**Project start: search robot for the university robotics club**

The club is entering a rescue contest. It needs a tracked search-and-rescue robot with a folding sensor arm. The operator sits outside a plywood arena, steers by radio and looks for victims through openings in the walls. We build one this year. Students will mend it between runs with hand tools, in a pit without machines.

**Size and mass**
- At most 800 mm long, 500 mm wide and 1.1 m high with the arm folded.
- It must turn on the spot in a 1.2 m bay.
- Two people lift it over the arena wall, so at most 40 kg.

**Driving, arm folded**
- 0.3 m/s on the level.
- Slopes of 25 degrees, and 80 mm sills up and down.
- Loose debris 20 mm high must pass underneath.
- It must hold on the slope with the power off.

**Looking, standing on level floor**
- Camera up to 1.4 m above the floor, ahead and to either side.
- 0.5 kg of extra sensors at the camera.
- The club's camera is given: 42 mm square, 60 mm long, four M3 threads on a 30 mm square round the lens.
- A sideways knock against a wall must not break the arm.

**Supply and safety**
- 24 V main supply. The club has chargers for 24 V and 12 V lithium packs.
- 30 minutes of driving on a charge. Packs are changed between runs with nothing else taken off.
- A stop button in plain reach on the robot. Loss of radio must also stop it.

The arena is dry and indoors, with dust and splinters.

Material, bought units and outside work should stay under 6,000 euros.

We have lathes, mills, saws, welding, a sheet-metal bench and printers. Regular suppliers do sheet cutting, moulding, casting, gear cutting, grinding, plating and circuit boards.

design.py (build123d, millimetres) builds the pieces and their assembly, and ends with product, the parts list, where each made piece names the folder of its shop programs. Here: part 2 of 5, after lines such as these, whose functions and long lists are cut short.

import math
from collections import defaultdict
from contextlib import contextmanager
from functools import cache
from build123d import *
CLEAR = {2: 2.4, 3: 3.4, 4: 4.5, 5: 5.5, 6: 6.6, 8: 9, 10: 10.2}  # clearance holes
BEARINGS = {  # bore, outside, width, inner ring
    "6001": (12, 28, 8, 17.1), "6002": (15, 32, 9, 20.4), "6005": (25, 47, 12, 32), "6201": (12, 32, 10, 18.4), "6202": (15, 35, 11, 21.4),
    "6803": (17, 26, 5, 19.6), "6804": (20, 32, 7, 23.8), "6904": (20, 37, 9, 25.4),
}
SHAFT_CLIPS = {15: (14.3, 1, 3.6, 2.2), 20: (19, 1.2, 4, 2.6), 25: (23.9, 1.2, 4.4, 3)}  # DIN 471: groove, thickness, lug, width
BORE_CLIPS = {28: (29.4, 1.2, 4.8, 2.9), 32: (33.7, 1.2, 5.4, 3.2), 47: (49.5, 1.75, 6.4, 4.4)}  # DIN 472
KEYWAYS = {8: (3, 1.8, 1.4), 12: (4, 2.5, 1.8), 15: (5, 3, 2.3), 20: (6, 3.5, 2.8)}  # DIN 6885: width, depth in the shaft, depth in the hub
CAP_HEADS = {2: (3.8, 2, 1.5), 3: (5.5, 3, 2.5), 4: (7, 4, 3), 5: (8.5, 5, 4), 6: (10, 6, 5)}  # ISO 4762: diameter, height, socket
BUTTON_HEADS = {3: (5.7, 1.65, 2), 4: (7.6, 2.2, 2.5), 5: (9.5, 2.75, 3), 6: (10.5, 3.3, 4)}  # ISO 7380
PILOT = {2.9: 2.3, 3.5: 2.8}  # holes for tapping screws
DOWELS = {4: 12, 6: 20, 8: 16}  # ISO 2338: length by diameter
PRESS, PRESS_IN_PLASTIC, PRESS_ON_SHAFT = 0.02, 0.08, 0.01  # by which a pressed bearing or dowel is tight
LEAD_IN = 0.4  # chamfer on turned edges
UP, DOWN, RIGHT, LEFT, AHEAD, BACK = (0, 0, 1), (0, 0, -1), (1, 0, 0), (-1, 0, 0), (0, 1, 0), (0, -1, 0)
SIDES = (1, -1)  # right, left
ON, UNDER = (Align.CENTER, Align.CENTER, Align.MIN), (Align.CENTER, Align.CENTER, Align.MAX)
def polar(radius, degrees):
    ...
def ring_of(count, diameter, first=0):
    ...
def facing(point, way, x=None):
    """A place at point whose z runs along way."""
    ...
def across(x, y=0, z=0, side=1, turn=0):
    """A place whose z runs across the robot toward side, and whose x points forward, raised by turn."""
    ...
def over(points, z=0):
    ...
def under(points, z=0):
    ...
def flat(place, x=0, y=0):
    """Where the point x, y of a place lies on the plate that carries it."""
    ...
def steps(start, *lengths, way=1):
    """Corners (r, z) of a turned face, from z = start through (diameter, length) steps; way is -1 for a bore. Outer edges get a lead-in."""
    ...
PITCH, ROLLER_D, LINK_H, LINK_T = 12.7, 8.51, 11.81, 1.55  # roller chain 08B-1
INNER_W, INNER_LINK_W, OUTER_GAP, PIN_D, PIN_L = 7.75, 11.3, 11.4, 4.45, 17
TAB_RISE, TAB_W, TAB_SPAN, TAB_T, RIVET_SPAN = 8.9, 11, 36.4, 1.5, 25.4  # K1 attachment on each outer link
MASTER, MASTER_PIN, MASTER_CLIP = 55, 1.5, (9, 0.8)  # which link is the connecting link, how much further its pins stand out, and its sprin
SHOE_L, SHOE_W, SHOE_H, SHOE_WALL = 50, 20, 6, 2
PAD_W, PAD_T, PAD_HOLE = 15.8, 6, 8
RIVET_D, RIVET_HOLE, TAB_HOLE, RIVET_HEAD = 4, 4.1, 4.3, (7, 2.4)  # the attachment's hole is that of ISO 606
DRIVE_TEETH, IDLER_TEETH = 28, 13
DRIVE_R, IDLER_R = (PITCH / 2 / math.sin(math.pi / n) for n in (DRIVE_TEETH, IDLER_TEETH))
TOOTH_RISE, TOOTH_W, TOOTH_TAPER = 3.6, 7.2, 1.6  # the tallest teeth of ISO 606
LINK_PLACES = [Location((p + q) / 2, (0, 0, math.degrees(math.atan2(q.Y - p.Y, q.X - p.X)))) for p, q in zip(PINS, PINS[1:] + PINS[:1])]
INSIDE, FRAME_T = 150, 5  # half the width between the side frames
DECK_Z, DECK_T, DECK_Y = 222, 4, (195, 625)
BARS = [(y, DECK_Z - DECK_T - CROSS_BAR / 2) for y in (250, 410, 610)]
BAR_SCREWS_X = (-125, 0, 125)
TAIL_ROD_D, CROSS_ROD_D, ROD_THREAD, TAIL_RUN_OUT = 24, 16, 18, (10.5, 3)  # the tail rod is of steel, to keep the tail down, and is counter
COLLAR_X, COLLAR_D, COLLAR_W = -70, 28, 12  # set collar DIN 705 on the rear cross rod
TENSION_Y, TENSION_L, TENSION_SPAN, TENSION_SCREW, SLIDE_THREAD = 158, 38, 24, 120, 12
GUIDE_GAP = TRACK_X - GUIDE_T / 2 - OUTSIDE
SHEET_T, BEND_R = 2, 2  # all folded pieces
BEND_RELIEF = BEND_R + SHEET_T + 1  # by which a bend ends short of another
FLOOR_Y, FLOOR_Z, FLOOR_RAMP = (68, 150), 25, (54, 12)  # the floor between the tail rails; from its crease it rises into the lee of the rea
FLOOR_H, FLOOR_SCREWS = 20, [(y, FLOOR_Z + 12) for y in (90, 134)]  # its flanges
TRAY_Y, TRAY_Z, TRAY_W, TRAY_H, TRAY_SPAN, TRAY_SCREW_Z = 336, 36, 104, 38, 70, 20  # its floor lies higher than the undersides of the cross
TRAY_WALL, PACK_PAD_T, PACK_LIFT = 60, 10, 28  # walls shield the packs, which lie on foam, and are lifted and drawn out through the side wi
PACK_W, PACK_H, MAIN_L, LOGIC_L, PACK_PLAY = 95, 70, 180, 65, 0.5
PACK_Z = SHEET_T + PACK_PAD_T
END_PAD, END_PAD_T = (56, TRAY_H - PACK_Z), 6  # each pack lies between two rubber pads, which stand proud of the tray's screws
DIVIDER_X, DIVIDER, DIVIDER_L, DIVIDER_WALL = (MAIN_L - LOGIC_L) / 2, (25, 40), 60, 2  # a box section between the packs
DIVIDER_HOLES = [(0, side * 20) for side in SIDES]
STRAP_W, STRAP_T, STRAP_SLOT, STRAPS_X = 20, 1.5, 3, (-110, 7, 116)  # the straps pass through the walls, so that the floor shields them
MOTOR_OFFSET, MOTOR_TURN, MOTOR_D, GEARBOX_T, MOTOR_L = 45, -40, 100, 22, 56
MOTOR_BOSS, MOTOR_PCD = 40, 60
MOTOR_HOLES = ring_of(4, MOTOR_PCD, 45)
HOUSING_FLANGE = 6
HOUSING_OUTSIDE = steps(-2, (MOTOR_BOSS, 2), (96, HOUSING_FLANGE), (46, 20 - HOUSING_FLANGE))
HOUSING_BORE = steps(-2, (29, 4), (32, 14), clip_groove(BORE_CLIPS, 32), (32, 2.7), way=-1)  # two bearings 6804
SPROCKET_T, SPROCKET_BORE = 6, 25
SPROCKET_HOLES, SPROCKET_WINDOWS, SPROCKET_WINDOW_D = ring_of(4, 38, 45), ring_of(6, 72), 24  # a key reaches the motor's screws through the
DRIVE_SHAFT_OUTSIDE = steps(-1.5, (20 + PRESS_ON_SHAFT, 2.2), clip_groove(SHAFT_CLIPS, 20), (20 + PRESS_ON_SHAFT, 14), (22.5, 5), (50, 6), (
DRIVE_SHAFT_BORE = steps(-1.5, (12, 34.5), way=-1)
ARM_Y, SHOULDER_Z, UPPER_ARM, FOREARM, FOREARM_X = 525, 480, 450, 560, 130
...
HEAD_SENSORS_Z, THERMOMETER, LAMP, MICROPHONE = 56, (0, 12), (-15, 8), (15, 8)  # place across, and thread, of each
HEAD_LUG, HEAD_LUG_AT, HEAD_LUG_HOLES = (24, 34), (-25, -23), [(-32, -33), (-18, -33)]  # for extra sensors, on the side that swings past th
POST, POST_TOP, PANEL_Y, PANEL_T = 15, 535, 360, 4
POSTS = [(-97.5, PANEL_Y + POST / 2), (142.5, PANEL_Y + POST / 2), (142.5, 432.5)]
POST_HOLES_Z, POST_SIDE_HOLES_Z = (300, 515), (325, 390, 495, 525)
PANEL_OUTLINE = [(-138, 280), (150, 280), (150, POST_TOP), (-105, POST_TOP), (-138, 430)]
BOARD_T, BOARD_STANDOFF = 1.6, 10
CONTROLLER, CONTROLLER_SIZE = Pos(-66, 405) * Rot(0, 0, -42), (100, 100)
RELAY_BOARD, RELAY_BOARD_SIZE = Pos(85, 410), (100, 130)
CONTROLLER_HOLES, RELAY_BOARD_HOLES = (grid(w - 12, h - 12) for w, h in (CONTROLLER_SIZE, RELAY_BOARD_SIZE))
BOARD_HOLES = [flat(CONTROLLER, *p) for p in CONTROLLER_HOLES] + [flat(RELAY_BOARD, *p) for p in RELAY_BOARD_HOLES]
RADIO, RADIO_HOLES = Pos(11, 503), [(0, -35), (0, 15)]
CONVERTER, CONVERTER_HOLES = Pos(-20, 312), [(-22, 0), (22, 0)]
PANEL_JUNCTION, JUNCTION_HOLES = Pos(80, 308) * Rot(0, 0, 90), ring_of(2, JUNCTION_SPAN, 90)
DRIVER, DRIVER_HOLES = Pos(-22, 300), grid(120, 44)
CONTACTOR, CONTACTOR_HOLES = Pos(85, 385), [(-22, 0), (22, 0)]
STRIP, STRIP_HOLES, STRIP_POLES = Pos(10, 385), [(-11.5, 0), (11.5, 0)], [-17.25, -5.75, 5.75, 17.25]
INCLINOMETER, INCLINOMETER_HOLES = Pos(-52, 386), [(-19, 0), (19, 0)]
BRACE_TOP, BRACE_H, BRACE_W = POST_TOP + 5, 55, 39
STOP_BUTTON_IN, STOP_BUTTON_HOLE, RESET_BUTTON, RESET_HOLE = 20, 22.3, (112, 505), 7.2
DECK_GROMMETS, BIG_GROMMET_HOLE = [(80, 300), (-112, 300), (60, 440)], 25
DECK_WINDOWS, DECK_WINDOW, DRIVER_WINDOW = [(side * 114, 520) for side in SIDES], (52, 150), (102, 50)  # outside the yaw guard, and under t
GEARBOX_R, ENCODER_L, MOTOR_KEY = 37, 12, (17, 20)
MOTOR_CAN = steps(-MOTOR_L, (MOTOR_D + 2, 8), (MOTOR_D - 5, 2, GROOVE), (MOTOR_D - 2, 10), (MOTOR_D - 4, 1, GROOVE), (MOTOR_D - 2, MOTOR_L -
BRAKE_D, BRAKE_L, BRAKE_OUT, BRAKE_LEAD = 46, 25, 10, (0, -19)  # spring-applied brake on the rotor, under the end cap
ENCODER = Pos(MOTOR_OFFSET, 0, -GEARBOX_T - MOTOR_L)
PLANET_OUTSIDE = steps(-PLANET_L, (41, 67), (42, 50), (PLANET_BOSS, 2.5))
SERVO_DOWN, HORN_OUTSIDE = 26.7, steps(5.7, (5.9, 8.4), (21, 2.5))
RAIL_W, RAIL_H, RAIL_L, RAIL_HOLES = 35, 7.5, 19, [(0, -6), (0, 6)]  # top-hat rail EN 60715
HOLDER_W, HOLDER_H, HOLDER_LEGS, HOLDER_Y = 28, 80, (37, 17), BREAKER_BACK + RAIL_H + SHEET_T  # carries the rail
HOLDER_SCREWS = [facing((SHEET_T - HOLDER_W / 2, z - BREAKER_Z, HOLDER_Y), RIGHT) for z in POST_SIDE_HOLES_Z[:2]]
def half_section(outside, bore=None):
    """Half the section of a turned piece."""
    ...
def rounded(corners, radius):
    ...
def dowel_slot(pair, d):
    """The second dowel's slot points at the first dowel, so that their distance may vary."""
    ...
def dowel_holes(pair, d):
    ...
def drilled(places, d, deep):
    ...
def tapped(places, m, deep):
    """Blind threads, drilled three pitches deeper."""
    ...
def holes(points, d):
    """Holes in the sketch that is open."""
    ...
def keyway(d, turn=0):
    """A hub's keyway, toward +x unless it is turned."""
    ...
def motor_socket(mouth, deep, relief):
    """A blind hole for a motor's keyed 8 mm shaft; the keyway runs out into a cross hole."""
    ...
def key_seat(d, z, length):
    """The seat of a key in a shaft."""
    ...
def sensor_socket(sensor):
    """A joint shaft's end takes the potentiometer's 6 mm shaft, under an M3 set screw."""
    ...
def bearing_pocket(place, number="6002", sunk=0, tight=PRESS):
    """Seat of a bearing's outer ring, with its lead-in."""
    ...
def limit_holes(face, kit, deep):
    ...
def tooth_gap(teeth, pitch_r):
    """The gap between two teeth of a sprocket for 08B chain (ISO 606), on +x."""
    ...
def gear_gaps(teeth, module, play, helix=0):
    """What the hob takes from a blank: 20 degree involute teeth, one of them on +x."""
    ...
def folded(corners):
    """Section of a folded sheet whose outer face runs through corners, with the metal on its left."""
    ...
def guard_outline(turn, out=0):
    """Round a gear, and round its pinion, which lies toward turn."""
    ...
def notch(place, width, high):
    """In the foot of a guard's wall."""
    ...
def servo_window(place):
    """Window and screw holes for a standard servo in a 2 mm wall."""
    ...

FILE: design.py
@cache
def make_drive_housing():
    with BuildPart() as housing:
        revolve(half_section(HOUSING_OUTSIDE, HOUSING_BORE), Axis.Z)
        drilled(over(MOTOR_HOLES, HOUSING_FLANGE), CLEAR[5], HOUSING_FLANGE)
    return housing.part


@cache
def make_drive_shaft():
    with BuildPart() as shaft:
        revolve(half_section(DRIVE_SHAFT_OUTSIDE, DRIVE_SHAFT_BORE), Axis.Z)
        keyway(12)
        drilled(over(SPROCKET_HOLES, GUIDE_GAP), 5, 6)  # M5
    return shaft.part


@cache
def make_drive_sprocket():
    with BuildPart() as sprocket:
        with BuildSketch():
            Circle(DRIVE_R + TOOTH_RISE)
            with PolarLocations(0, DRIVE_TEETH):
                add(tooth_gap(DRIVE_TEETH, DRIVE_R), mode=Mode.SUBTRACT)
            holes([(0, 0)], SPROCKET_BORE)
            holes(SPROCKET_HOLES, CLEAR[5])
            holes(SPROCKET_WINDOWS, SPROCKET_WINDOW_D)
        extrude(amount=SPROCKET_T)
    return sprocket.part


RIVETS = ring_of(2, RIVET_SPAN)


@cache
def make_track_shoe():
    with BuildPart() as shoe:
        Box(SHOE_L, SHOE_W, SHOE_H, align=ON)
        with Locations((0, 0, SHOE_WALL)):
            Box(SHOE_L, SHOE_W - 2 * SHOE_WALL, SHOE_H, align=ON, mode=Mode.SUBTRACT)
        drilled(over(RIVETS, SHOE_WALL), RIVET_HOLE, SHOE_WALL)
    return shoe.part


@cache
def make_track_pad():
    with BuildPart() as pad:
        with BuildSketch():
            RectangleRounded(SHOE_L, PAD_W, 1)
            holes(RIVETS, PAD_HOLE)
        extrude(amount=PAD_T)
    return pad.part


DECK_SCREWS = [(x, y) for y, _ in BARS for x in BAR_SCREWS_X if (x, y) != (0, BARS[1][0])]


@cache
def make_deck():
    with BuildPart() as deck:
        with BuildSketch():
            with Locations((0, sum(DECK_Y) / 2)):
                RectangleRounded(2 * INSIDE - 1, DECK_Y[1] - DECK_Y[0], 5)
            holes(DECK_SCREWS, CLEAR[5])
            holes(POSTS, CLEAR[6])
            holes(DECK_GROMMETS, BIG_GROMMET_HOLE)
            with Locations(*DECK_WINDOWS):
                RectangleRounded(*DECK_WINDOW, 15, mode=Mode.SUBTRACT)
            with Locations(DRIVER):
                RectangleRounded(*DRIVER_WINDOW, 8, mode=Mode.SUBTRACT)
            holes([(0, ARM_Y)], YAW_SPIGOT + 0.3)
            holes([(x, ARM_Y + y) for x, y in YAW_HOLES], CLEAR[6])
            holes([(x, ARM_Y + y) for x, y in YAW_STANDOFFS], CLEAR[5])
            holes([flat(DRIVER, *p) for p in DRIVER_HOLES] + [flat(CONTACTOR, *p) for p in CONTACTOR_HOLES], 4)  # M4
            holes([flat(STRIP, *p) for p in STRIP_HOLES] + [flat(INCLINOMETER, *p) for p in INCLINOMETER_HOLES], 3)  # M3
        extrude(amount=DECK_T)
    return deck.part


@cache
def make_tail_floor():
    with BuildPart() as floor:
        with BuildSketch(Plane.XZ.offset(-FLOOR_Y[0])):
            add(folded([(-INSIDE, FLOOR_H), (-INSIDE, 0), (INSIDE, 0), (INSIDE, FLOOR_H)]))
        extrude(amount=FLOOR_Y[0] - FLOOR_Y[1] + BEND_RELIEF)
        fillet(floor.edges().filter_by(Axis.X).group_by(Axis.Z)[-1], 4)
        with BuildSketch(Plane.YZ):
            add(folded([(FLOOR_Y[0], 0), (FLOOR_Y[1], 0), flat(Pos(FLOOR_Y[1], 0), *polar(*FLOOR_RAMP))]))
        extrude(amount=INSIDE - BEND_RELIEF, both=True)
        drilled([across(side * INSIDE, y, z - FLOOR_Z, side) for side in SIDES for y, z in FLOOR_SCREWS], CLEAR[5], SHEET_T)
    return floor.part


@cache
def make_battery_tray():
    with BuildPart() as tray:
        for plane, half, length, high in ((Plane.XZ, INSIDE, TRAY_W / 2, TRAY_H), (Plane.YZ, TRAY_W / 2, INSIDE, TRAY_WALL)):
            with BuildSketch(plane):
                add(folded([(-half, high), (-half, 0), (half, 0), (half, high)]))
            extrude(amount=length - BEND_RELIEF, both=True)
        with BuildSketch(Plane.XZ):
            with Locations(*[(x, PACK_Z - STRAP_SLOT / 2) for x in STRAPS_X]):
                SlotCenterToCenter(STRAP_W, STRAP_SLOT)
        extrude(amount=TRAY_W / 2, both=True, mode=Mode.SUBTRACT)
        drilled([facing((side * INSIDE, k * TRAY_SPAN / 2, TRAY_SCREW_Z), (side, 0, 0)) for side in SIDES for k in SIDES], CLEAR[5], SHEET_T)
        drilled(over([(DIVIDER_X + x, y) for x, y in DIVIDER_HOLES], SHEET_T), CLEAR[4], SHEET_T)
    return tray.part


@cache
def make_battery_pad():
    with BuildPart() as pad:
        with BuildSketch():
            RectangleRounded(2 * INSIDE - 30, PACK_W - 1, 5)
            with Locations((DIVIDER_X, 0)):
                Rectangle(DIVIDER[0] + 1, DIVIDER_L + 1, mode=Mode.SUBTRACT)
        extrude(amount=PACK_PAD_T)
    return pad.part


@cache
def make_divider():
    with BuildPart() as divider:
        with BuildSketch(Plane.XZ):
            with Locations((0, DIVIDER[1] / 2)):
                RectangleRounded(*DIVIDER, 1)
                Rectangle(*[size - 2 * DIVIDER_WALL for size in DIVIDER], mode=Mode.SUBTRACT)
        extrude(amount=DIVIDER_L / 2, both=True)
        drilled(under(DIVIDER_HOLES), CLEAR[4], DIVIDER_WALL)
    return divider.part


@cache
def make_end_pad():
    with BuildPart() as pad:
        with BuildSketch():
            RectangleRounded(*END_PAD, 3)
        extrude(amount=END_PAD_T)
    return pad.part


# ================================================================ yaw joint and turret
YAW_SENSOR = Pos(0, 0, YAW_PLATE_Z - SENSOR_OFF) * Rot(0, 0, -YAW_KEY_TURN)  # each potentiometer's place on its joint's shaft
SHOULDER_SENSOR = Pos(0, 0, CHEEK_X + PLATE_T + SENSOR_OFF) * Rot(0, 180, 0)
ELBOW_SENSOR = Pos(0, 0, -PLATE_T / 2 - SENSOR_OFF)
SHOULDER_FLAT, ELBOW_FLAT = SHOULDER_SENSOR * Rot(0, 0, 180), ELBOW_SENSOR * Rot(0, 0, -60)  # clocked so that each range lies within the potentiometer's 300 degrees


@cache
def make_yaw_housing():
    with BuildPart() as housing:
        revolve(half_section(YAW_HOUSING_OUTSIDE, YAW_HOUSING_BORE), Axis.Z)
        drilled(over(YAW_HOLES, 8), 6, 8)  # M6
    return housing.part


@cache
def make_yaw_sleeve():
    with BuildPart() as sleeve:
        revolve(half_section(YAW_SLEEVE_OUTSIDE, YAW_SLEEVE_BORE), Axis.Z)
    return sleeve.part


@cache
def make_yaw_spindle():
    with BuildPart() as spindle:
        revolve(half_section(SPINDLE_OUTSIDE), Axis.Z)
        extrude(key_seat(JOINT_D, YAW_GEAR_Z + GEAR_L / 2, YAW_KEY_L), 5, mode=Mode.SUBTRACT)
        drilled([Rot(0, 0, -YAW_KEY_TURN) * at for at in over(TURNTABLE_HOLES, TURNTABLE_Z)], 6, 8)  # M6
        drilled([Pos(0, 0, SPINDLE_OUTSIDE[-1][1])], *SPINDLE_HOLLOW)
        sensor_socket(YAW_SENSOR)
    return spindle.part


@cache
def make_yaw_plate():
    with BuildPart() as plate:
        with BuildSketch():
            add(rounded(YAW_PLATE_OUTLINE, 8))
            holes([(0, 0)], YAW_BUSH[1] - PRESS)
            dowel_holes([flat(YAW_MOTOR, *p) for p in CARRIER_DOWELS], 4)
            holes(YAW_STANDOFFS, CLEAR[5])
            holes([flat(YAW_MOTOR)], CLUTCH_HOLE)
            holes(YAW_GUARD_SCREWS, CLEAR[3])
            holes([flat(YAW_MOTOR, *p) for p in WORM_MOTOR_HOLES], CLEAR[4])
            holes(SENSOR_HOLES, 3)  # M3
        extrude(amount=DECK_T)
        limit_holes(Pos(0, 0, DECK_T), YAW_KIT, DECK_T)
    return plate.part


@cache
def make_yaw_guard():
    """The deck is its lid."""
    with BuildPart() as guard:
        with BuildSketch():
            add(guard_outline(180, GUARD_WALL))
            with Locations(*YAW_GUARD_SCREWS):
                Circle(GUARD_BOSS / 2)
            add(guard_outline(180), mode=Mode.SUBTRACT)
        extrude(amount=YAW_STANDOFF - GUARD_PLAY)
        drilled(under(YAW_GUARD_SCREWS), PILOT[2.9], GUARD_PILOT)
        notch(*YAW_GUARD_NOTCH)
    return guard.part


@cache
def make_spur_gear():
    with BuildPart() as gear:
        revolve(half_section(GEAR_OUTSIDE, GEAR_BORE), Axis.Z)
        extrude(gear_gaps(GEAR_TEETH, MODULE, BACKLASH), GEAR_W, dir=UP, mode=Mode.SUBTRACT)
        keyway(JOINT_D)
        drilled(over(GEAR_WINDOWS, GEAR_W), GEAR_WINDOW_D, GEAR_W)
        drilled([Pos(0, STRIKER_R, GEAR_W)], STRIKER_D - PRESS, GEAR_W)
    return gear.part


@cache
def make_pinion():
    with BuildPart() as pinion:
        revolve(half_section(PINION_OUTSIDE, PINION_BORE), Axis.Z)
        extrude([Pos(0, 0, PINION_TEETH_Z) * gap for gap in gear_gaps(PINION_TEETH, MODULE, BACKLASH)], PINION_W, dir=UP, mode=Mode.SUBTRACT)
        with Locations(*[(side * (PINION_FLATS / 2 + 5), 0, PINION_SEAT_Z) for side in SIDES]):
            Box(10, 20, CLUTCH_DISC_T, align=UNDER, mode=Mode.SUBTRACT)  # flats for the clutch disc
    return pinion.part


@cache
def make_clutch_hub():
    with BuildPart() as hub:
        revolve(half_section(HUB_OUTSIDE), Axis.Z)
        motor_socket(*under([(0, 0)], HUB_OUTSIDE[0][1]), HUB_SOCKET, HUB_RELIEF_Z - HUB_OUTSIDE[0][1])
        tapped([Pos(0, 0, HUB_TOP)], 4, HUB_THREAD)
    return hub.part


@cache
def make_clutch_disc():
    with BuildPart() as disc:
        Cylinder(CLUTCH_D / 2, CLUTCH_DISC_T, align=ON)
        with BuildSketch():
            Circle(PINION_NECK_D / 2 + 0.1)
            Rectangle(PINION_FLATS + 0.2, CLUTCH_D, mode=Mode.INTERSECT)
        extrude(amount=CLUTCH_DISC_T, mode=Mode.SUBTRACT)
    return disc.part


def make_clutch_lining():
    return make_ring(LINING_BORE, CLUTCH_D, LINING_T)


@cache
def make_pinion_carrier():
    with BuildPart() as carrier:
        with Locations((WORM_BOX_X, 0)):
            Box(*WORM_BOX, CARRIER_T, align=ON)
        drilled([Pos(0, 0, CARRIER_T)], CARRIER_LIP, CARRIER_T)
        drilled([Pos(0, 0, CARRIER_T)], BEARINGS["6803"][1], CARRIER_T - CARRIER_BEARINGS_Z[0])
        drilled([Pos(0, 0, CARRIER_T)], RETAINER[1] + 0.2, RETAINER[2])
        drilled(over(WORM_MOTOR_HOLES, CARRIER_T), CLEAR[4], CARRIER_T)
        drilled(over(CARRIER_DOWELS, CARRIER_T), 4 - PRESS, CARRIER_T)
    return carrier.part


@cache
def make_carrier_sleeve():
    with BuildPart() as sleeve:
        revolve(half_section(CARRIER_SLEEVE_OUTSIDE, CARRIER_SLEEVE_BORE), Axis.Z)
    return sleeve.part


@cache
def make_sensor_plate():
    with BuildPart() as plate:
        with BuildSketch():
            SlotCenterToCenter(SENSOR_SPAN - 2, 16)
            holes([(0, 0)], 7.3)
            holes([(7.8, 0)], 3)  # for the potentiometer's tab
            holes(SENSOR_HOLES, CLEAR[3])
        extrude(amount=SHEET_T)
    return plate.part


@cache
def make_rubber_stop():
    with BuildPart() as stop:
        with BuildSketch():
            Circle(STOP_D / 2)
            holes([(0, 0)], STOP_CORE)
        extrude(amount=STOP_T)
    return stop.part


@cache
def make_stop_sleeve():
    with BuildPart() as sleeve:
        revolve(half_section(STOP_SLEEVE_OUTSIDE, STOP_SLEEVE_BORE), Axis.Z)
    return sleeve.part


@cache
def make_turntable():
    with BuildPart() as table:
        Box(2 * CHEEK_X, TURNTABLE_W, TURNTABLE_T, align=ON)
        drilled([Pos(0, 0, TURNTABLE_T)], TURNTABLE_PILOT, TURNTABLE_T)
        drilled(over(TURNTABLE_HOLES, TURNTABLE_T), CLEAR[6], TURNTABLE_T)
        tapped([facing((side * CHEEK_X, y, TURNTABLE_T / 2), (side, 0, 0)) for side in SIDES for y in CHEEK_SCREWS_Y], 6, 18)
        with Locations(*[facing((side * CHEEK_X, y, TURNTABLE_T / 2), (-side, 0, 0)) for side in SIDES for y in CHEEK_DOWELS_Y]):
            Cylinder((6 - PRESS) / 2, DOWEL_DEEP, align=ON, mode=Mode.SUBTRACT)
            with Locations((0, 0, DOWEL_DEEP)):
                Cone(2.85, 0.2, 1.6, align=ON, mode=Mode.SUBTRACT)  # the drill's point
        tapped([facing((LOOM_CLIP_X + LOOM_CLIP_SCREW, -TURNTABLE_W / 2, TURNTABLE_T / 2), BACK)], 4, 9)
    return table.part


def cheek_openings(lip):
    with Locations((0, CHEEK_WINDOW[0])):
        SlotOverall(*CHEEK_WINDOW[1:], rotation=90, mode=Mode.SUBTRACT)
    holes([(0, 0)], lip)
    holes(CHEEK_HOLES, CLEAR[6])
    dowel_holes(CHEEK_DOWELS, 6)


@cache
def make_drive_cheek():
    with BuildPart() as cheek:
        with BuildSketch():
            add(rounded(DRIVE_CHEEK_OUTLINE, 5))
            cheek_openings(DRIVE_LIP)
            holes([flat(BOX_ON_CHEEK, *p) for p in BOX_SCREWS], 5)  # M5
            holes([flat(BOX_ON_CHEEK, *p) for p in BOX_DOWELS], 6 - PRESS)
        extrude(amount=PLATE_T)
        bearing_pocket(Pos(0, 0, PLATE_T), "6904")
    return cheek.part


@cache
def make_sensor_cheek():
    with BuildPart() as cheek:
        with BuildSketch():
            add(rounded([(-TURNTABLE_W / 2, FOOT_Z), (TURNTABLE_W / 2, FOOT_Z), (TURNTABLE_W / 2, 0), (-TURNTABLE_W / 2, 0)], 5))
            Circle(CHEEK_R)
            cheek_openings(SENSOR_LIP)
            holes(ring_of(2, SENSOR_SPAN, SHOULDER_SENSOR_TURN), 3)  # M3
        extrude(amount=PLATE_T)
        bearing_pocket(Rot(180, 0, 0), "6804")
        limit_holes(Rot(180, 0, 0), SHOULDER_KIT, PLATE_T)
        tapped([facing((-TURNTABLE_W / 2, LEAD_CLIP_Z, PLATE_T / 2), LEFT)], 3, 9)
    return cheek.part


def housing_outline():
    with BuildSketch() as outline:
        with Locations((sum(BOX_X) / 2, 0)):
            Rectangle(BOX_X[1] - BOX_X[0], 2 * BOX_HALF)
        fillet(outline.vertices().sort_by_distance((BOX_X[0], -BOX_HALF))[0], BOX_CORNERS[0])
        fillet(outline.vertices().group_by(Axis.X)[-1], BOX_CORNERS[1])
    return outline.sketch

@cache
def make_worm_housing():
    """The drive cheek is its lid, on a film of liquid gasket."""
    with BuildPart() as housing:
        with BuildSketch():
            add(housing_outline())
            holes(BOX_SCREWS, CLEAR[5])
        extrude(amount=-BOX_T)
        drilled([Pos()], *BOX_ROOM)
        drilled(over(BOX_DOWELS[:1]), 6, DOWEL_DEEP)
        extrude(dowel_slot(BOX_DOWELS, 6), -DOWEL_DEEP, mode=Mode.SUBTRACT)
        bearing_pocket(WORM_MOUTH, "6202", WORM_SEAT - BEARINGS["6202"][2], tight=0)
        drilled([WORM_MOUTH], BEARINGS["6201"][1], BOX_HALF - WORM_BEARINGS_Z[0])
        drilled([WORM_MOUTH], WORM_FLOOR, BOX_HALF - WORM_BEARINGS_Z[0] + WORM_RELIEF_T)
        tapped([WORM_MOUTH * at for at in over(MOTOR_BLOCK_HOLES)], 4, 11)
    return housing.part


@cache
def make_motor_block():
    with BuildPart() as block:
        revolve(half_section(MOTOR_BLOCK_OUTSIDE, MOTOR_BLOCK_BORE), Axis.Z)
        drilled(over(PLANET_HOLES + MOTOR_BLOCK_HOLES, MOTOR_BLOCK_T), CLEAR[4], MOTOR_BLOCK_T)
        drilled(under(PLANET_HOLES, -MOTOR_BLOCK_SPIGOT), 8, MOTOR_BLOCK_SPIGOT + MOTOR_BLOCK_T - MOTOR_BLOCK_GRIP)
    return block.part


@cache
def make_worm_shaft():
    with BuildPart() as shaft:
        revolve(half_section(WORM_SHAFT_OUTSIDE), Axis.Z)
        extrude(key_seat(WORM_BORE, 0, WORM_KEY_L), 5, mode=Mode.SUBTRACT)
        motor_socket(Pos(0, 0, WORM_SHAFT_OUTSIDE[-1][1]), WORM_SOCKET, WORM_RELIEF)
    return shaft.part


@cache
def make_shoulder_shaft():
    with BuildPart() as shaft:
        revolve(half_section(SHOULDER_SHAFT_OUTSIDE), Axis.Z)
        for z in SHOULDER_KEYS:
            extrude(Rot(0, 0, 180) * key_seat(SHOULDER_D, z, SHOULDER_KEY_L), 5, mode=Mode.SUBTRACT)
        sensor_socket(SHOULDER_FLAT)
    return shaft.part


@cache
def make_shoulder_ring():
    with BuildPart() as ring:
        revolve(half_section(SHOULDER_RING_OUTSIDE, SHOULDER_RING_BORE), Axis.Z)
    return ring.part


@cache
def make_spacer_ring():
    with BuildPart() as ring:
        revolve(half_section(RING_OUTSIDE, RING_BORE), Axis.Z)
    return ring.part


# ================================================================ upper arm
def lever_outline():
    with BuildSketch() as outline:
        Circle(LEVER_R)
        Rectangle(LEVER_L, TUBE_D, align=(Align.MIN, Align.CENTER))
        fillet(outline.vertices().group_by(Axis.X)[-2], LEVER_BLEND)
        fillet(outline.vertices().group_by(Axis.X)[-1], 2)
    return outline.sketch


def lever_blank(bore, hub, bolt=6.2):
    with BuildPart() as blank:
        with BuildSketch():
            add(lever_outline())
            holes([(x, 0) for x in LEVER_BOLTS], bolt)
        extrude(amount=PLATE_T)
        Cylinder(hub[0] / 2, hub[1], align=ON)
        drilled([Pos(0, 0, hub[1])], bore, hub[1])
    return blank.part


@cache
def make_lever():
    with BuildPart() as lever:
        add(lever_blank(SHOULDER_D, LEVER_HUB))
        keyway(SHOULDER_D, 180)
        drilled([Pos(STRIKER_R, 0, PLATE_T)], STRIKER_D - PRESS, PLATE_T)
        drilled([facing((-LEVER_HUB[0] / 2, 0, LEVER_SET_Z), LEFT)], 5, (LEVER_HUB[0] - SHOULDER_D) / 2)  # M5 set screw on the key
    return lever.part


@cache
def make_forearm_lever():
    with BuildPart() as lever:
        add(lever_blank(JOINT_D, FOREARM_HUB, 6))  # M6, so that its back is smooth where it sweeps over the guard
        keyway(JOINT_D)
    return lever.part


@cache
def make_arm_spacer():
    with BuildPart() as spacer:
        with BuildSketch():
            with Locations((sum(LEVER_BOLTS) / 2, 0)):
                RectangleRounded(2 * LEVER_L - sum(LEVER_BOLTS), TUBE_D, 2)
            holes([(x, 0) for x in LEVER_BOLTS], 6.2)
        extrude(amount=PLATE_T)
    return spacer.part


def box_tube(w, d, z0, z1):
    with BuildSketch(Plane.XY.offset(z0)) as section:
        RectangleRounded(w, d, 1)
        Rectangle(w - 2 * TUBE_WALL, d - 2 * TUBE_WALL, mode=Mode.SUBTRACT)
    return section.sketch, z1 - z0


def sleeve_holes(width, heights):
    """A crush sleeve enters by the wall at +x and bears on the other."""
    drilled([facing((width / 2, 0, z), RIGHT) for z in heights], SLEEVE_HOLE, TUBE_WALL)
    drilled([facing((-width / 2, 0, z), LEFT) for z in heights], 6.2, TUBE_WALL)


@cache
def make_right_tube():
    with BuildPart() as tube:
        extrude(*box_tube(TUBE_W, TUBE_D, *TUBE_Z))
        sleeve_holes(TUBE_W, LEVER_BOLTS + ELBOW_BOLTS)
    return tube.part


@cache
def make_left_tube():
    with BuildPart() as tube:
        add(make_right_tube())
        drilled([facing((0, TUBE_D / 2, GROMMET_Z), AHEAD)], BIG_GROMMET_HOLE, TUBE_WALL)
        drilled([facing((0, TUBE_D / 2, JUNCTION_Z + z), AHEAD) for _, z in JUNCTION_HOLES], PILOT[2.9], TUBE_WALL)
        drilled([facing((0, -TUBE_D / 2, CLIP_Z + CLIP_SCREW), BACK)], PILOT[2.9], TUBE_WALL)
    return tube.part


def sleeve_profile(width):
    return steps(0, (SLEEVE_D, width - TUBE_WALL)), steps(0, (6.2, width - TUBE_WALL), way=-1)


@cache
def make_crush_sleeve(width=TUBE_W):
    with BuildPart() as sleeve:
        revolve(half_section(*sleeve_profile(width)), Axis.Z)
    return sleeve.part


def make_forearm_sleeve():
    return make_crush_sleeve(FORE_W)


@cache
def make_outer_cheek():
    with BuildPart() as cheek:
        with BuildSketch():
            add(rounded(OUTER_CHEEK_OUTLINE, 8))
            holes([(0, 0)], LIP_D)
            holes(ELBOW_HOLES, 6.2)
            holes([flat(ELBOW_MOTOR)], CLUTCH_HOLE)
            holes([flat(ELBOW_MOTOR, *p) for p in WORM_MOTOR_HOLES], CLEAR[4])
            dowel_holes([flat(ELBOW_MOTOR, *p) for p in CARRIER_DOWELS], 4)
            holes(GUARD_HOLES, 4)  # M4
            holes([FOLD_STOP_AT], 5)  # M5
        extrude(amount=PLATE_T)
        bearing_pocket(Rot(180, 0, 0))
        limit_holes(Pos(0, 0, PLATE_T), ELBOW_KIT, PLATE_T)
    return cheek.part


def elbow_guard_outline():
    with BuildSketch() as outline:
        add(guard_outline(ELBOW_MOTOR_TURN, GUARD_WALL))
        with Locations(*GUARD_HOLES):
            Circle(GUARD_LUG / 2)
        with Locations(*LID_SCREWS):
            Circle(GUARD_BOSS / 2)
        holes(GUARD_HOLES, CLEAR[4])
    return outline.sketch


@cache
def make_elbow_guard():
    """Its wall stands on the outer cheek, and its floor closes the gear's back where the cheek ends."""
    with BuildPart() as guard:
        with BuildSketch():
            add(elbow_guard_outline())
            add(guard_outline(ELBOW_MOTOR_TURN), mode=Mode.SUBTRACT)
        extrude(amount=GUARD_H)
        with BuildSketch():
            add(elbow_guard_outline())
            add(offset(rounded(OUTER_CHEEK_OUTLINE, 8), GUARD_PLAY, mode=Mode.PRIVATE), mode=Mode.SUBTRACT)
        extrude(amount=-GUARD_WALL)
        drilled(over(LID_SCREWS, GUARD_H), PILOT[2.9], GUARD_PILOT)
        notch(*ELBOW_GUARD_NOTCH)
    return guard.part


@cache
def make_guard_lid():
    with BuildPart() as lid:
        with BuildSketch():
            add(elbow_guard_outline())
            holes(LID_SCREWS, CLEAR[3])
            holes([(0, 0)], FOREARM_HUB[0] + 2)
            holes([flat(ELBOW_MOTOR)], DISC_SPRING[1] + 2)
        extrude(amount=GUARD_WALL)
    return lid.part


@cache
def make_stop_pillar():
    with BuildPart() as pillar:
        revolve(half_section(PILLAR_OUTSIDE, PILLAR_BORE), Axis.Z)
    return pillar.part


@cache
def make_inner_cheek():
    with BuildPart() as cheek:
        with BuildSketch():
            add(rounded(INNER_CHEEK_OUTLINE, 8))
            holes([(0, 0)], LIP_D)
            holes(ELBOW_HOLES, 6.2)
            holes(ring_of(2, SENSOR_SPAN, 90), 3)  # M3
            holes([flat(Pos(*REAR_CAMERA), *p) for p in CAMERA_INSERTS], CLEAR[3])
        extrude(amount=PLATE_T)
        bearing_pocket(Pos(0, 0, PLATE_T))
    return cheek.part


@cache
def make_wing_plate():
    with BuildPart() as wing:
        with BuildSketch():
            add(rounded(WING_OUTLINE, 6))
            holes(ELBOW_HOLES, CLEAR[6])
            holes([flat(TRANSMITTER, *p) for p in TRANSMITTER_HOLES] + [flat(FRONT_CAMERA, *p) for p in CAMERA_INSERTS], CLEAR[3])
        extrude(amount=SHEET_T)
    return wing.part


@cache
def make_elbow_shaft():
    with BuildPart() as shaft:
        revolve(half_section(ELBOW_SHAFT_OUTSIDE), Axis.Z)
        extrude(key_seat(JOINT_D, ELBOW_KEY, ELBOW_KEY_L), 5, mode=Mode.SUBTRACT)
        tapped([Pos(0, 0, ELBOW_SHAFT_OUTSIDE[-1][1])], 6, 12)
        sensor_socket(ELBOW_FLAT)
    return shaft.part


# ================================================================ forearm and head
FORE_GROMMETS = [facing((0, -FORE_D / 2, z), BACK) for z in FORE_GROMMETS_Z]
FORE_SCREWS = [facing((side * FORE_SCREWS_SPAN / 2, -FORE_D / 2, FORE_SCREWS_Z), BACK) for side in SIDES]


@cache
def make_forearm():
    with BuildPart() as tube:
        extrude(*box_tube(FORE_W, FORE_D, -FOREARM - FORE_TIP, FORE_TAIL))
        sleeve_holes(FORE_W, [-z for z in LEVER_BOLTS])
        drilled([facing((-FORE_W / 2, 0, 0), LEFT)], FOREARM_HUB[0] + 0.2, TUBE_WALL)
        drilled([facing((FORE_W / 2, 0, 0), RIGHT), *FORE_GROMMETS], GROMMET_HOLE, TUBE_WALL)
        drilled(FORE_SCREWS, PILOT[3.5], TUBE_WALL)
        drilled([TILT_FACE], CLEAR[4], TUBE_WALL)
        drilled([TILT_FACE * at for at in over(TILT_STOPS)], CLEAR[5], TUBE_WALL)
        extrude(servo_window(TILT_SERVO), -TUBE_WALL, mode=Mode.SUBTRACT)
    return tube.part


@cache
def make_tilt_yoke():
    left, right = YOKE_X[0] - SHEET_T, YOKE_X[1] + SHEET_T
    with BuildPart() as yoke:
        with BuildSketch(Plane.XY.offset(YOKE_Z[0])):
            add(folded([(left, YOKE_R), (left, -YOKE_WEB), (right, -YOKE_WEB), (right, YOKE_R)]))
        extrude(amount=YOKE_Z[1] - YOKE_Z[0])
        with BuildSketch(Plane.YZ.offset(left), Plane.YZ.offset(YOKE_X[1])):
            with Locations((0, YOKE_Z[1] / 2)):
                SlotCenterToCenter(-YOKE_Z[1], 2 * YOKE_R, rotation=90)
        extrude(amount=SHEET_T)
        drilled([facing((left, 0, 0), LEFT)], BUSH_D + 0.2, SHEET_T)
        drilled([facing((right, 0, 0), RIGHT)], HORN_PILOT, SHEET_T)
        drilled([facing((right, *p), RIGHT) for p in HORN_HOLES], CLEAR[3], SHEET_T)
        extrude(servo_window(PAN_SERVO), -SHEET_T, mode=Mode.SUBTRACT)
    return yoke.part


@cache
def make_pivot_bush():
    with BuildPart() as bush:
        revolve(half_section(BUSH_OUTSIDE, BUSH_BORE), Axis.Z)
    return bush.part


HEAD_FACE = facing((-HEAD_FRONT - SHEET_T, 0, CAMERA_Z), LEFT, AHEAD)  # the lens looks along its z
HEAD_SENSORS = [HEAD_FACE * Pos(x, CAMERA_Z - HEAD_SENSORS_Z) for x, _ in (THERMOMETER, LAMP, MICROPHONE)]


@cache
def make_head_bracket():
    with BuildPart() as bracket:
        with BuildSketch(Plane.XZ):
            add(folded([(-HEAD_FRONT - SHEET_T, HEAD_H), (-HEAD_FRONT - SHEET_T, 0), (HEAD_BACK, 0)]))
        extrude(amount=HEAD_W / 2, both=True)
        fillet(bracket.edges().filter_by(Axis.X).group_by(Axis.Z)[-1] + bracket.edges().filter_by(Axis.Z).group_by(Axis.X)[-1], 4)
        drilled([Pos(0, 0, SHEET_T)], HORN_PILOT, SHEET_T)
        drilled(over(HORN_HOLES, SHEET_T), CLEAR[3], SHEET_T)
        with BuildSketch():
            with Locations(HEAD_LUG_AT):
                RectangleRounded(*HEAD_LUG, 4)
        extrude(amount=SHEET_T)
        drilled(over(HEAD_LUG_HOLES, SHEET_T), CLEAR[3], SHEET_T)
        drilled([HEAD_FACE], LENS_HOLE, SHEET_T)
        drilled([HEAD_FACE * at for at in over(CAMERA_HOLES)], CLEAR[3], SHEET_T)
        for place, (_, d) in zip(HEAD_SENSORS, (THERMOMETER, LAMP, MICROPHONE)):
            drilled([place], d + 0.2, SHEET_T)
    return bracket.part


# ================================================================ panel and boards
PANEL_SCREWS = [(x, z) for x, _ in POSTS[:2] for z in POST_HOLES_Z]
MODULE_HOLES = [flat(RADIO, *p) for p in RADIO_HOLES] + [flat(CONVERTER, *p) for p in CONVERTER_HOLES]
BRACE_Y = (POSTS[1][1] + POSTS[2][1]) / 2
BRACE_SCREWS = [(BRACE_TOP - z, y - BRACE_Y) for _, y in POSTS[1:] for z in POST_SIDE_HOLES_Z[2:]]
STOP_BUTTON = facing((0, 0, STOP_BUTTON_IN), LEFT, UP)


@cache
def make_post():
    with BuildPart() as post:
        Box(POST, POST, POST_TOP - DECK_Z, align=ON)
        tapped(under([(0, 0)]), 6, 24)
        drilled([facing((0, -POST / 2, z - DECK_Z), BACK) for z in POST_HOLES_Z], 4, POST)  # M4
        drilled([facing((POST / 2, 0, z - DECK_Z), RIGHT) for z in POST_SIDE_HOLES_Z], 4, POST)  # M4
    return post.part


@cache
def make_post_brace():
    with BuildPart() as brace:
        with BuildSketch(Plane.XZ):
            add(folded([(0, BRACE_W), (0, 0), (BRACE_H, 0)]))
        extrude(amount=(POSTS[2][1] - POSTS[1][1] + POST) / 2, both=True)
        fillet(brace.edges().filter_by(Axis.X).group_by(Axis.Z)[-1] + brace.edges().filter_by(Axis.Z).group_by(Axis.X)[-1], 3)
        drilled(over(BRACE_SCREWS, SHEET_T), CLEAR[4], SHEET_T)
        drilled([STOP_BUTTON], STOP_BUTTON_HOLE, SHEET_T)
    return brace.part


@cache
def make_breaker_holder():
    with BuildPart() as holder:
        with BuildSketch(Plane.XZ):
            add(folded([(-HOLDER_W / 2, HOLDER_LEGS[0]), (-HOLDER_W / 2, 0), (HOLDER_W / 2, 0), (HOLDER_W / 2, HOLDER_LEGS[1])]))
        extrude(amount=HOLDER_H / 2, both=True)
        fillet([edge for edge in holder.edges().filter_by(Axis.X) if edge.center().Z > 2 * (BEND_R + SHEET_T)], 4)
        drilled(HOLDER_SCREWS, CLEAR[4], SHEET_T)
        drilled(over(RAIL_HOLES, SHEET_T), CLEAR[3], SHEET_T)
    return holder.part


@cache
def make_panel():
    with BuildPart() as panel:
        with BuildSketch():
            add(rounded(PANEL_OUTLINE, 4))
            holes(PANEL_SCREWS, CLEAR[4])
            holes([RESET_BUTTON], RESET_HOLE)
            holes(BOARD_HOLES + MODULE_HOLES + [flat(PANEL_JUNCTION, *p) for p in JUNCTION_HOLES], CLEAR[3])
        extrude(amount=PANEL_T)
    return panel.part


def bare_board(size, fixings):
    with BuildPart() as board:
        with BuildSketch():
            Rectangle(*size)
            holes(fixings, 3.2)
        extrude(amount=BOARD_T)
    return board.part


@cache
def make_controller():
    return bare_board(CONTROLLER_SIZE, CONTROLLER_HOLES)


@cache
def make_relay_board():
    return bare_board(RELAY_BOARD_SIZE, RELAY_BOARD_HOLES)


# ================================================================ bought fasteners and bearings
def shank(m, length):
    Cylinder(m / 2, length - 0.12 * m, align=UNDER)
    with Locations((0, 0, -length)):
        Cone(0.38 * m, m / 2, 0.12 * m, align=ON)


def hexagon(across_flats, z):
    with BuildSketch(Plane.XY.offset(z)) as section:
        RegularPolygon(across_flats / 2, 6, major_radius=False)
    return section.sketch


@cache
def make_cap_screw(m, length):
    d, high, socket = CAP_HEADS[m]
    with BuildPart() as screw:
        Cylinder(d / 2, high, align=ON)
        chamfer(screw.edges().sort_by(Axis.Z)[-1], 0.1 * high)
        shank(m, length)
        extrude(hexagon(socket, high), -0.55 * high, mode=Mode.SUBTRACT)
    return screw.part


@cache
def make_button_screw(m, length):
    d, high, socket = BUTTON_HEADS[m]
    with BuildPart() as screw:
        with BuildSketch(Plane.XZ):
            with BuildLine():
                Polyline((0.62 * socket, high), (0, high), (0, 0), (d / 2, 0), (d / 2, 0.15 * high))
                RadiusArc((d / 2, 0.15 * high), (0.62 * socket, high), -0.6 * d)
            make_face()
        revolve(axis=Axis.Z)
        shank(m, length)
        extrude(hexagon(socket, high), -0.6 * high, mode=Mode.SUBTRACT)
    return screw.part


@cache
def make_tapping_screw(d, length):
    with BuildPart() as screw:
        revolve(half_section([(0.1 * d, -length), (d / 2, 0.8 * d - length), (d / 2, 0), (0.94 * d, 0), (0.94 * d, 0.48 * d), (0.63 * d, 0.83 * d)]), Axis.Z)
        with Locations(*[Pos(0, 0, 0.83 * d) * Rot(0, 0, turn) for turn in (0, 90)]):
            Box(d, 0.2 * d, 0.4 * d, align=UNDER, mode=Mode.SUBTRACT)
    return screw.part


@cache
def make_set_screw(m, length):
    with BuildPart() as screw:
        shank(m, length)
        extrude(hexagon(m / 2, 0), -0.39 * length, mode=Mode.SUBTRACT)
    return screw.part


@cache
def make_tension_screw():
    with BuildPart() as screw:
        shank(6, TENSION_SCREW)
    return screw.part


@cache
def make_nut(m, across_flats, high, insert=0):
    with BuildPart() as nut:
        extrude(hexagon(across_flats, 0), high)
        if insert:
            with Locations((0, 0, high)):
                Cone(0.47 * across_flats, 0.4 * across_flats, insert, align=ON)
        Cylinder(m / 2, high + insert, align=ON, mode=Mode.SUBTRACT)
    return nut.part


@cache
def make_ring(bore, outside, high):
    with BuildPart() as ring:
        Cylinder(outside / 2, high, align=ON)
        Cylinder(bore / 2, high, align=ON, mode=Mode.SUBTRACT)
    return ring.part


@cache
def make_disc_spring():
    bore, outside, thick = DISC_SPRING
    with BuildPart() as disc:
        with BuildSketch(Plane.XZ):
            Polygon((outside / 2, 0), (outside / 2, thick), (bore / 2, DISC_SPRING_FITTED), (bore / 2, DISC_SPRING_FITTED - thick), align=None)
        revolve(axis=Axis.Z)
    return disc.part


def make_collar():
    with BuildPart() as collar:
        revolve(half_section(steps(-COLLAR_W / 2, (COLLAR_D, COLLAR_W)), steps(-COLLAR_W / 2, (CROSS_ROD_D, COLLAR_W), way=-1)), Axis.Z)
        drilled([facing((COLLAR_D / 2, 0, 0), RIGHT)], 6, COLLAR_D / 2)
    return collar.part


@cache
def make_rivet():
    grip, rim, high = SHOE_WALL + TAB_T, RIVET_HEAD[0] / 2, RIVET_HEAD[1]
    dome = (rim**2 + high**2) / (2 * high)
    with BuildPart() as rivet:
        with BuildSketch(Plane.XZ):
            with BuildLine():
                Polyline((rim, 0), (RIVET_D / 2, 0), (RIVET_D / 2, -grip), (rim, -grip))
                RadiusArc((rim, -grip), (0, -grip - high), dome)
                Line((0, -grip - high), (0, high))
                RadiusArc((0, high), (rim, 0), dome)
            make_face()
        revolve(axis=Axis.Z)
    return rivet.part


@cache
def make_dowel(d):
    with BuildPart() as dowel:
        Cylinder(d / 2, DOWELS[d], align=ON)
        chamfer(dowel.edges().filter_by(GeomType.CIRCLE), 0.1 * d)
    return dowel.part


@cache
def make_key(d, length):
    with BuildPart() as key:
        with BuildSketch():
            SlotOverall(length, KEYWAYS[d][0])
        extrude(amount=KEYWAYS[d][0])
    return key.part


def make_inner_ring(number):
    bore, _, width, ring = BEARINGS[number]
    return make_ring(bore, ring, width)


@cache
def make_outer_ring(number):
    _, outside, width, ring = BEARINGS[number]
    with BuildPart() as race:
        Cylinder(outside / 2, width, align=ON)
        chamfer(race.edges().filter_by(GeomType.CIRCLE), 0.3)
        Cylinder(ring / 2 + 0.3, width, align=ON, mode=Mode.SUBTRACT)
    return race.part


@cache
def make_circlip(d, way=1):
    """On a shaft, or with way = -1 in a bore; it thins toward its lugs."""
    groove, thick, lug, width = (SHAFT_CLIPS if way > 0 else BORE_CLIPS)[d]
    eye = groove / 2 + way * 0.55 * lug
    with BuildPart() as clip:
        with BuildSketch():
            Circle(groove / 2 + (lug if way < 0 else 0), mode=Mode.ADD)
            with Locations((0, way * 0.2 * width)):
                Circle(groove / 2 + way * 0.8 * width, mode=Mode.ADD if way > 0 else Mode.SUBTRACT)
            with Locations(*[polar(eye, side * math.degrees(lug / eye) - 90) for side in SIDES]):
                Circle(0.45 * lug)
                Circle(0.2 * lug, mode=Mode.SUBTRACT)
            Circle(groove / 2, mode=Mode.SUBTRACT if way > 0 else Mode.INTERSECT)
            Rectangle(1.3 * lug, groove, align=(Align.CENTER, Align.MAX), mode=Mode.SUBTRACT)
        extrude(amount=thick)
    return clip.part


@cache
def make_grommet(hole, bore, wall):
    with BuildPart() as grommet:
        Cylinder(hole / 2 + 3, 2, align=ON)
        fillet(grommet.edges().sort_by(Axis.Z)[-1], 1.2)
        Cylinder(hole / 2, wall, align=UNDER)
        with Locations((0, 0, -wall)):
            Cone(hole / 2 - 0.5, hole / 2 + 0.8, 3, align=UNDER)  # barb
        Cylinder(bore / 2, 20, mode=Mode.SUBTRACT)
    return grommet.part


def make_tube_plug():
    with BuildPart() as plug:
        with BuildSketch():
            RectangleRounded(FORE_W, FORE_D, 3)
        extrude(amount=5)
        fillet(plug.faces().sort_by(Axis.Z)[-1].edges(), 2)
        with BuildSketch():
            RectangleRounded(FORE_W - 2 * TUBE_WALL + 0.06, FORE_D - 2 * TUBE_WALL + 0.06, 2)
            RectangleRounded(FORE_W - 8, FORE_D - 8, 1, mode=Mode.SUBTRACT)
        extrude(amount=-17)
    return plug.part


@cache
def make_strap():
    """It passes under the pack, and from the tops of the walls it bears on the pack alone."""
    half = [(TRAY_W / 2, PACK_Z), (TRAY_W / 2, TRAY_WALL), (PACK_W / 2 - 0.5, PACK_Z + PACK_H)]
    with BuildPart() as strap:
        with BuildSketch(Plane.YZ):
            inside = Polygon(*half, *[(-y, z) for y, z in half[::-1]], align=None)
            offset(amount=STRAP_T)
            add(inside, mode=Mode.SUBTRACT)
        extrude(amount=STRAP_W / 2, both=True)
    return strap.part


def make_cable_tie():
    back, over_leads = -TUBE_D / 2, -TUBE_D / 2 - SENSOR_LEAD_D
    with BuildPart() as tie:
        with BuildSketch():
            inside = Polygon((-ARM_HALF, back), (TIE_LEADS_X[0], over_leads), (TIE_LEADS_X[-1] + 0.5, over_leads), (ARM_HALF, back), (ARM_HALF, -back), (-ARM_HALF, -back), align=None)
            offset(amount=TIE_T)
            add(inside, mode=Mode.SUBTRACT)
        extrude(amount=1.8, both=True)
        with Locations((TUBE_X, TUBE_D / 2 + 2.4)):
            Box(6.4, 4.6, 6.2)
    return tie.part


@cache
def make_cable_clip(d=CLIP_D, screw=CLIP_SCREW, m=3):
    with BuildPart() as clip:
        with BuildSketch(Plane.YZ):
            with Locations((0, d / 2)):
                Circle(d / 2)
            Rectangle(screw + 5, 3, align=(Align.MIN, Align.MIN))
            holes([(0, d / 2)], d - 3)
        extrude(amount=5, both=True)
        drilled([Pos(0, screw, 3)], CLEAR[m], 3)
    return clip.part


# ================================================================ bought chain and drives
def link_plate(z):
    with BuildSketch(Plane.XY.offset(z)) as plate:
        SlotCenterToCenter(PITCH, LINK_H)
    return plate.sketch


def inner_link():
    with BuildPart() as link:
        for z in (INNER_W / 2, -INNER_LINK_W / 2):
            extrude(link_plate(z), (INNER_LINK_W - INNER_W) / 2)
        with Locations(*ring_of(2, PITCH)):
            Cylinder(ROLLER_D / 2, INNER_W)
            Cylinder(PIN_D / 2 + 0.05, PIN_L, mode=Mode.SUBTRACT)
    return link.solid()


def outer_link():
    with BuildPart() as link:
        extrude(link_plate(OUTER_GAP / 2), LINK_T)
        with Locations((0, 0, OUTER_GAP / 2)):
            Box(TAB_W, TAB_RISE, LINK_T, align=(Align.CENTER, Align.MAX, Align.MIN))
        with Locations((0, -TAB_RISE, OUTER_GAP / 2)):
            Box(TAB_W, TAB_T, (TAB_SPAN - OUTER_GAP) / 2, align=(Align.CENTER, Align.MIN, Align.MIN))
        drilled([facing((0, -TAB_RISE, RIVET_SPAN / 2), BACK)], TAB_HOLE, TAB_T)
        mirror(about=Plane.XY)
        with Locations(*ring_of(2, PITCH)):
            Cylinder(PIN_D / 2, PIN_L)
    return link.solid()


def connecting_link():
    """Its loose plate lies under a spring clip."""
    with BuildPart() as link:
        add(outer_link())
        with BuildSketch(Plane.XY.offset(OUTER_GAP / 2 + LINK_T)):
            SlotCenterToCenter(PITCH, MASTER_CLIP[0])
            with Locations((PITCH / 2, 0)):
                SlotOverall(1.5 * PITCH, 2.5, mode=Mode.SUBTRACT)
        extrude(amount=MASTER_CLIP[1])
        with Locations(*ring_of(2, PITCH)):
            Cylinder(PIN_D / 2, PIN_L / 2 + MASTER_PIN, align=ON)
    return link.solid()


@cache
def make_chain():
    links = inner_link(), outer_link()
    return Compound([at * (connecting_link() if k == MASTER else links[k % 2]) for k, at in enumerate(LINK_PLACES)])


def output_shaft(d, out, inside, key=None):
    with BuildPart() as shaft:
        with Locations((0, 0, -inside)):
            Cylinder(d / 2, out + inside, align=ON)
        chamfer(shaft.edges().sort_by(Axis.Z)[-1], LEAD_IN)
        if key:
            extrude(key_seat(d, *key), 5, mode=Mode.SUBTRACT)
    return shaft.part

@cache
def make_track_motor():
    with BuildPart() as motor:
        with BuildSketch():
            with BuildLine():
                flare = math.degrees(math.asin((MOTOR_D / 2 + 2 - GEARBOX_R) / MOTOR_OFFSET))
                small = CenterArc((0, 0), GEARBOX_R, 90 + flare, 180 - 2 * flare)
                large = CenterArc((MOTOR_OFFSET, 0), MOTOR_D / 2 + 2, -90 - flare, 180 + 2 * flare)
                Line(small @ 1, large @ 0)
                Line(large @ 1, small @ 0)
            make_face()
        extrude(amount=-GEARBOX_T)
        Cylinder(MOTOR_BOSS / 2, 2, align=ON)
        with Locations((MOTOR_OFFSET, 0, -GEARBOX_T)):
            add(revolve(half_section(MOTOR_CAN), Axis.Z, mode=Mode.PRIVATE))
            with Locations(*[Rot(0, 0, turn) * facing((MOTOR_D / 2 - 3, 0, -32), RIGHT) for turn in (0, 180)]):
                Cylinder(10, 6, align=ON)  # brush caps
        drilled([Pos(0, 0, 2)], 12.1, 17)
        drilled(over(MOTOR_HOLES), 5, 12)
        drilled([ENCODER * Rot(180, 0, 0)], BRAKE_D + 2, BRAKE_L - BRAKE_OUT)
    return motor.part


@cache
def make_track_encoder():
    with BuildPart() as cap:
        Cylinder(MOTOR_D / 2 - 3, ENCODER_L, align=UNDER)
        fillet(cap.edges().sort_by(Axis.Z)[0], 5)
        with Locations((0, 0, -ENCODER_L)):
            Cylinder(16, 4, align=UNDER)
            with PolarLocations(38, 4, 45):
                Cylinder(3.5, 2, align=UNDER)  # heads of the tie bolts
        drilled([Pos()], BRAKE_D + 2, BRAKE_OUT + 0.5)
        drilled(over([BRAKE_LEAD]), 4, ENCODER_L)
    return cap.part


@cache
def make_brake(d, length):
    with BuildPart() as brake:
        Cylinder(d / 2, length, align=UNDER)
        chamfer(brake.edges().sort_by(Axis.Z)[0], 1)
    return brake.part


@cache
def make_track_motor_shaft():
    return output_shaft(12, 30, 14.9, MOTOR_KEY)


def make_worm_gear_motor_gearbox():
    mid = WORM_GEAR_MOTOR_END - WORM_GEAR_MOTOR_BOX_L / 2
    with BuildPart() as gearbox:
        with Locations((mid, 0, -WORM_GEAR_MOTOR_BOX_H / 2)):
            Box(WORM_GEAR_MOTOR_BOX_L, WORM_GEAR_MOTOR_BOX_W, WORM_GEAR_MOTOR_BOX_H)
        fillet(gearbox.edges().filter_by(Axis.Z), 3)
        with BuildSketch(Plane.XY.offset(-2)):
            with Locations((mid, 0)):
                RectangleRounded(WORM_GEAR_MOTOR_BOX_L, WORM_GEAR_MOTOR_BOX_W, 3)
                RectangleRounded(WORM_GEAR_MOTOR_BOX_L - 0.8, WORM_GEAR_MOTOR_BOX_W - 0.8, 2.6, mode=Mode.SUBTRACT)
        extrude(amount=-0.4, mode=Mode.SUBTRACT)  # the joint under the cover plate
        with Locations((0, 0, WORM_GEAR_MOTOR_BOSS_H / 2)):
            Cylinder(WORM_GEAR_MOTOR_BOSS / 2, WORM_GEAR_MOTOR_BOSS_H)
        drilled([Pos(0, 0, WORM_GEAR_MOTOR_BOSS_H)], WORM_GEAR_MOTOR_SHAFT + 0.1, WORM_GEAR_MOTOR_BOSS_H + WORM_GEAR_MOTOR_IN + 0.1)
        with Locations((0, 0, -WORM_GEAR_MOTOR_BOX_H / 2)):
            Cylinder(WORM_GEAR_MOTOR_WHEEL[0] / 2 + 0.5, WORM_GEAR_MOTOR_WHEEL[1] + 0.2, mode=Mode.SUBTRACT)
        with Locations(*[(mid + x * WORM_GEAR_MOTOR_HX / 2, y * WORM_GEAR_MOTOR_HY / 2, -WORM_GEAR_MOTOR_DEEP / 2) for x in (-1, 1) for y in (-1, 1)]):
            Cylinder(WORM_GEAR_MOTOR_SCREW / 2, WORM_GEAR_MOTOR_DEEP, mode=Mode.SUBTRACT)
    return gearbox.part


def make_worm_gear_motor_motor():
    back = WORM_GEAR_MOTOR_END - WORM_GEAR_MOTOR_BOX_L - WORM_GEAR_MOTOR_MOTOR_L
    with BuildPart() as motor:
        with Locations(Location((back + WORM_GEAR_MOTOR_MOTOR_L / 2, 0, -WORM_GEAR_MOTOR_BOX_H / 2), (0, 90, 0))):
            Cylinder(WORM_GEAR_MOTOR_MOTOR / 2, WORM_GEAR_MOTOR_MOTOR_L)
        fillet(motor.faces().sort_by(Axis.X)[0].edges(), 1.5)
        with Locations(Location((back - 1.2, 0, -WORM_GEAR_MOTOR_BOX_H / 2), (0, 90, 0))):
            Cylinder(WORM_GEAR_MOTOR_MOTOR * 0.2, 2.4)  # the rear bearing
    return motor.part


def make_worm_gear_motor_tags():
    back = WORM_GEAR_MOTOR_END - WORM_GEAR_MOTOR_BOX_L - WORM_GEAR_MOTOR_MOTOR_L
    with BuildPart() as tags:
        with Locations((back - 4, WORM_GEAR_MOTOR_MOTOR * 0.33, -WORM_GEAR_MOTOR_BOX_H / 2), (back - 4, -WORM_GEAR_MOTOR_MOTOR * 0.33, -WORM_GEAR_MOTOR_BOX_H / 2)):
            Box(8, 0.5, 2.8)
            Cylinder(0.6, 3, rotation=(90, 0, 0), mode=Mode.SUBTRACT)
    return tags.part


def make_worm_gear_motor_shaft():
    with BuildPart() as shaft:
        add(output_shaft(WORM_GEAR_MOTOR_SHAFT, WORM_GEAR_MOTOR_OUT, WORM_GEAR_MOTOR_IN, WORM_GEAR_MOTOR_KEY))
        with Locations((0, 0, -WORM_GEAR_MOTOR_BOX_H / 2)):
            Cylinder(WORM_GEAR_MOTOR_WHEEL[0] / 2, WORM_GEAR_MOTOR_WHEEL[1])
    return shaft.part


def make_worm():
    with BuildPart() as worm:
        revolve(half_section(WORM_OUTSIDE, steps(WORM_OUTSIDE[0][1], (WORM_BORE, WORM_L + WORM_HUB[1]), way=-1)), Axis.Z)
        keyway(WORM_BORE)
    return worm.part


def make_worm_wheel():
    with BuildPart() as wheel:
        revolve(half_section(WORM_WHEEL_OUTSIDE, WORM_WHEEL_BORE), Axis.Z)
        with BuildSketch(Plane.XZ):
            with Locations((WORM_CENTRES, 0)):
                Circle(WORM_D / 2 + 0.2)
            with Locations(*[(25, side * WHEEL_W / 2) for side in SIDES]):
                RectangleRounded(17, 12, 2)  # the web is thinner than the rim
        revolve(axis=Axis.Z, mode=Mode.SUBTRACT)
        keyway(SHOULDER_D)
    return wheel.part


def make_shoulder_motor():
    with BuildPart() as motor:
        revolve(half_section(PLANET_OUTSIDE), Axis.Z)
        drilled([Pos(0, 0, 2.5)], 8.1, 17.5)
        drilled(over(PLANET_HOLES), 4, 8)
    return motor.part


def make_shoulder_motor_shaft():
    return output_shaft(8, 22, 14.9, PLANET_KEY)


@cache
def make_servo():
    with BuildPart() as case:
        with BuildSketch(Plane.XY.offset(-SERVO_DOWN)):
            with Locations((SERVO_AXIS - SERVO_L / 2, 0)):
                RectangleRounded(SERVO_L, SERVO_W, 1.5)
        extrude(amount=SERVO_DOWN + 10)
        with BuildSketch():
            with Locations((SERVO_AXIS - SERVO_L / 2, 0)):
                RectangleRounded(54.5, SERVO_W, 1.6)
            holes(SERVO_HOLES, 4.4)
        extrude(amount=SERVO_EAR)
        Cylinder(6.5, 11.6, align=ON)
        drilled([Pos(0, 0, 11.6)], 6.1, 6)
    return case.part


@cache
def make_servo_horn():
    with BuildPart() as horn:
        revolve(half_section(HORN_OUTSIDE), Axis.Z)
        drilled(over(HORN_HOLES, HORN_TOP), 3, 2.5)
    return horn.part


# ================================================================ bought sensors and electrics
@cache
def make_potentiometer():
    with BuildPart() as body:
        Cylinder(8.25, 8.5, align=UNDER)
        Cylinder(3.5, 7, align=ON)
        with Locations((0, -6.25, -2.6)):
            Box(14, 12.5, 1.4)
        with Locations(*[(x, -8.75, -3.5) for x in (-5, 0, 5)]):
            Box(2.2, 17.5, 0.5)  # lugs
        with Locations((7.8, 0, 0.5)):
            Box(0.9, 2.4, 2)  # locating tab
        drilled([Pos(0, 0, 7)], 6.1, 8.5)
    return body.part


@cache
def make_potentiometer_shaft():
    with BuildPart() as shaft:
        add(output_shaft(6, 20, 1.4))
        with Locations((0, 4.5, 20)):
            Box(6, 6, 10, align=UNDER, mode=Mode.SUBTRACT)
    return shaft.part


@cache
def make_limit_switch():
    with BuildPart() as switch:
        with BuildSketch():
            with Locations((0, 2.2)):
                Rectangle(19.8, 10.2)
            holes(ring_of(2, SWITCH_SPAN), 2.35)
        extrude(amount=SWITCH_T)
        with BuildSketch(Plane.XY.offset(SWITCH_T / 2)):
            with Locations(*[(x, -6) for x in (-8, 0.8, 8)]):
                Rectangle(0.5, 6.6)  # terminals
            Polygon((-8.6, 7.1), (7.3, 10.7), (7.3, 14.4), (5.3, 14.4), (5.3, 10.6), (-8.6, 7.5), align=None)  # lever
            with Locations(SWITCH_ROLLER):
                Circle(2.4)
        extrude(amount=1.6, both=True)
    return switch.part


def case(length, width, high, radius, z=0):
    with BuildSketch(Plane.XY.offset(z)) as outline:
        RectangleRounded(length, width, radius)
    return outline.sketch, high


def foot(length, width, thick, fixings, m):
    """A case's base flange."""
    with BuildSketch() as flange:
        RectangleRounded(length, width, 3)
        holes(fixings, CLEAR[m])
    return flange.sketch, thick
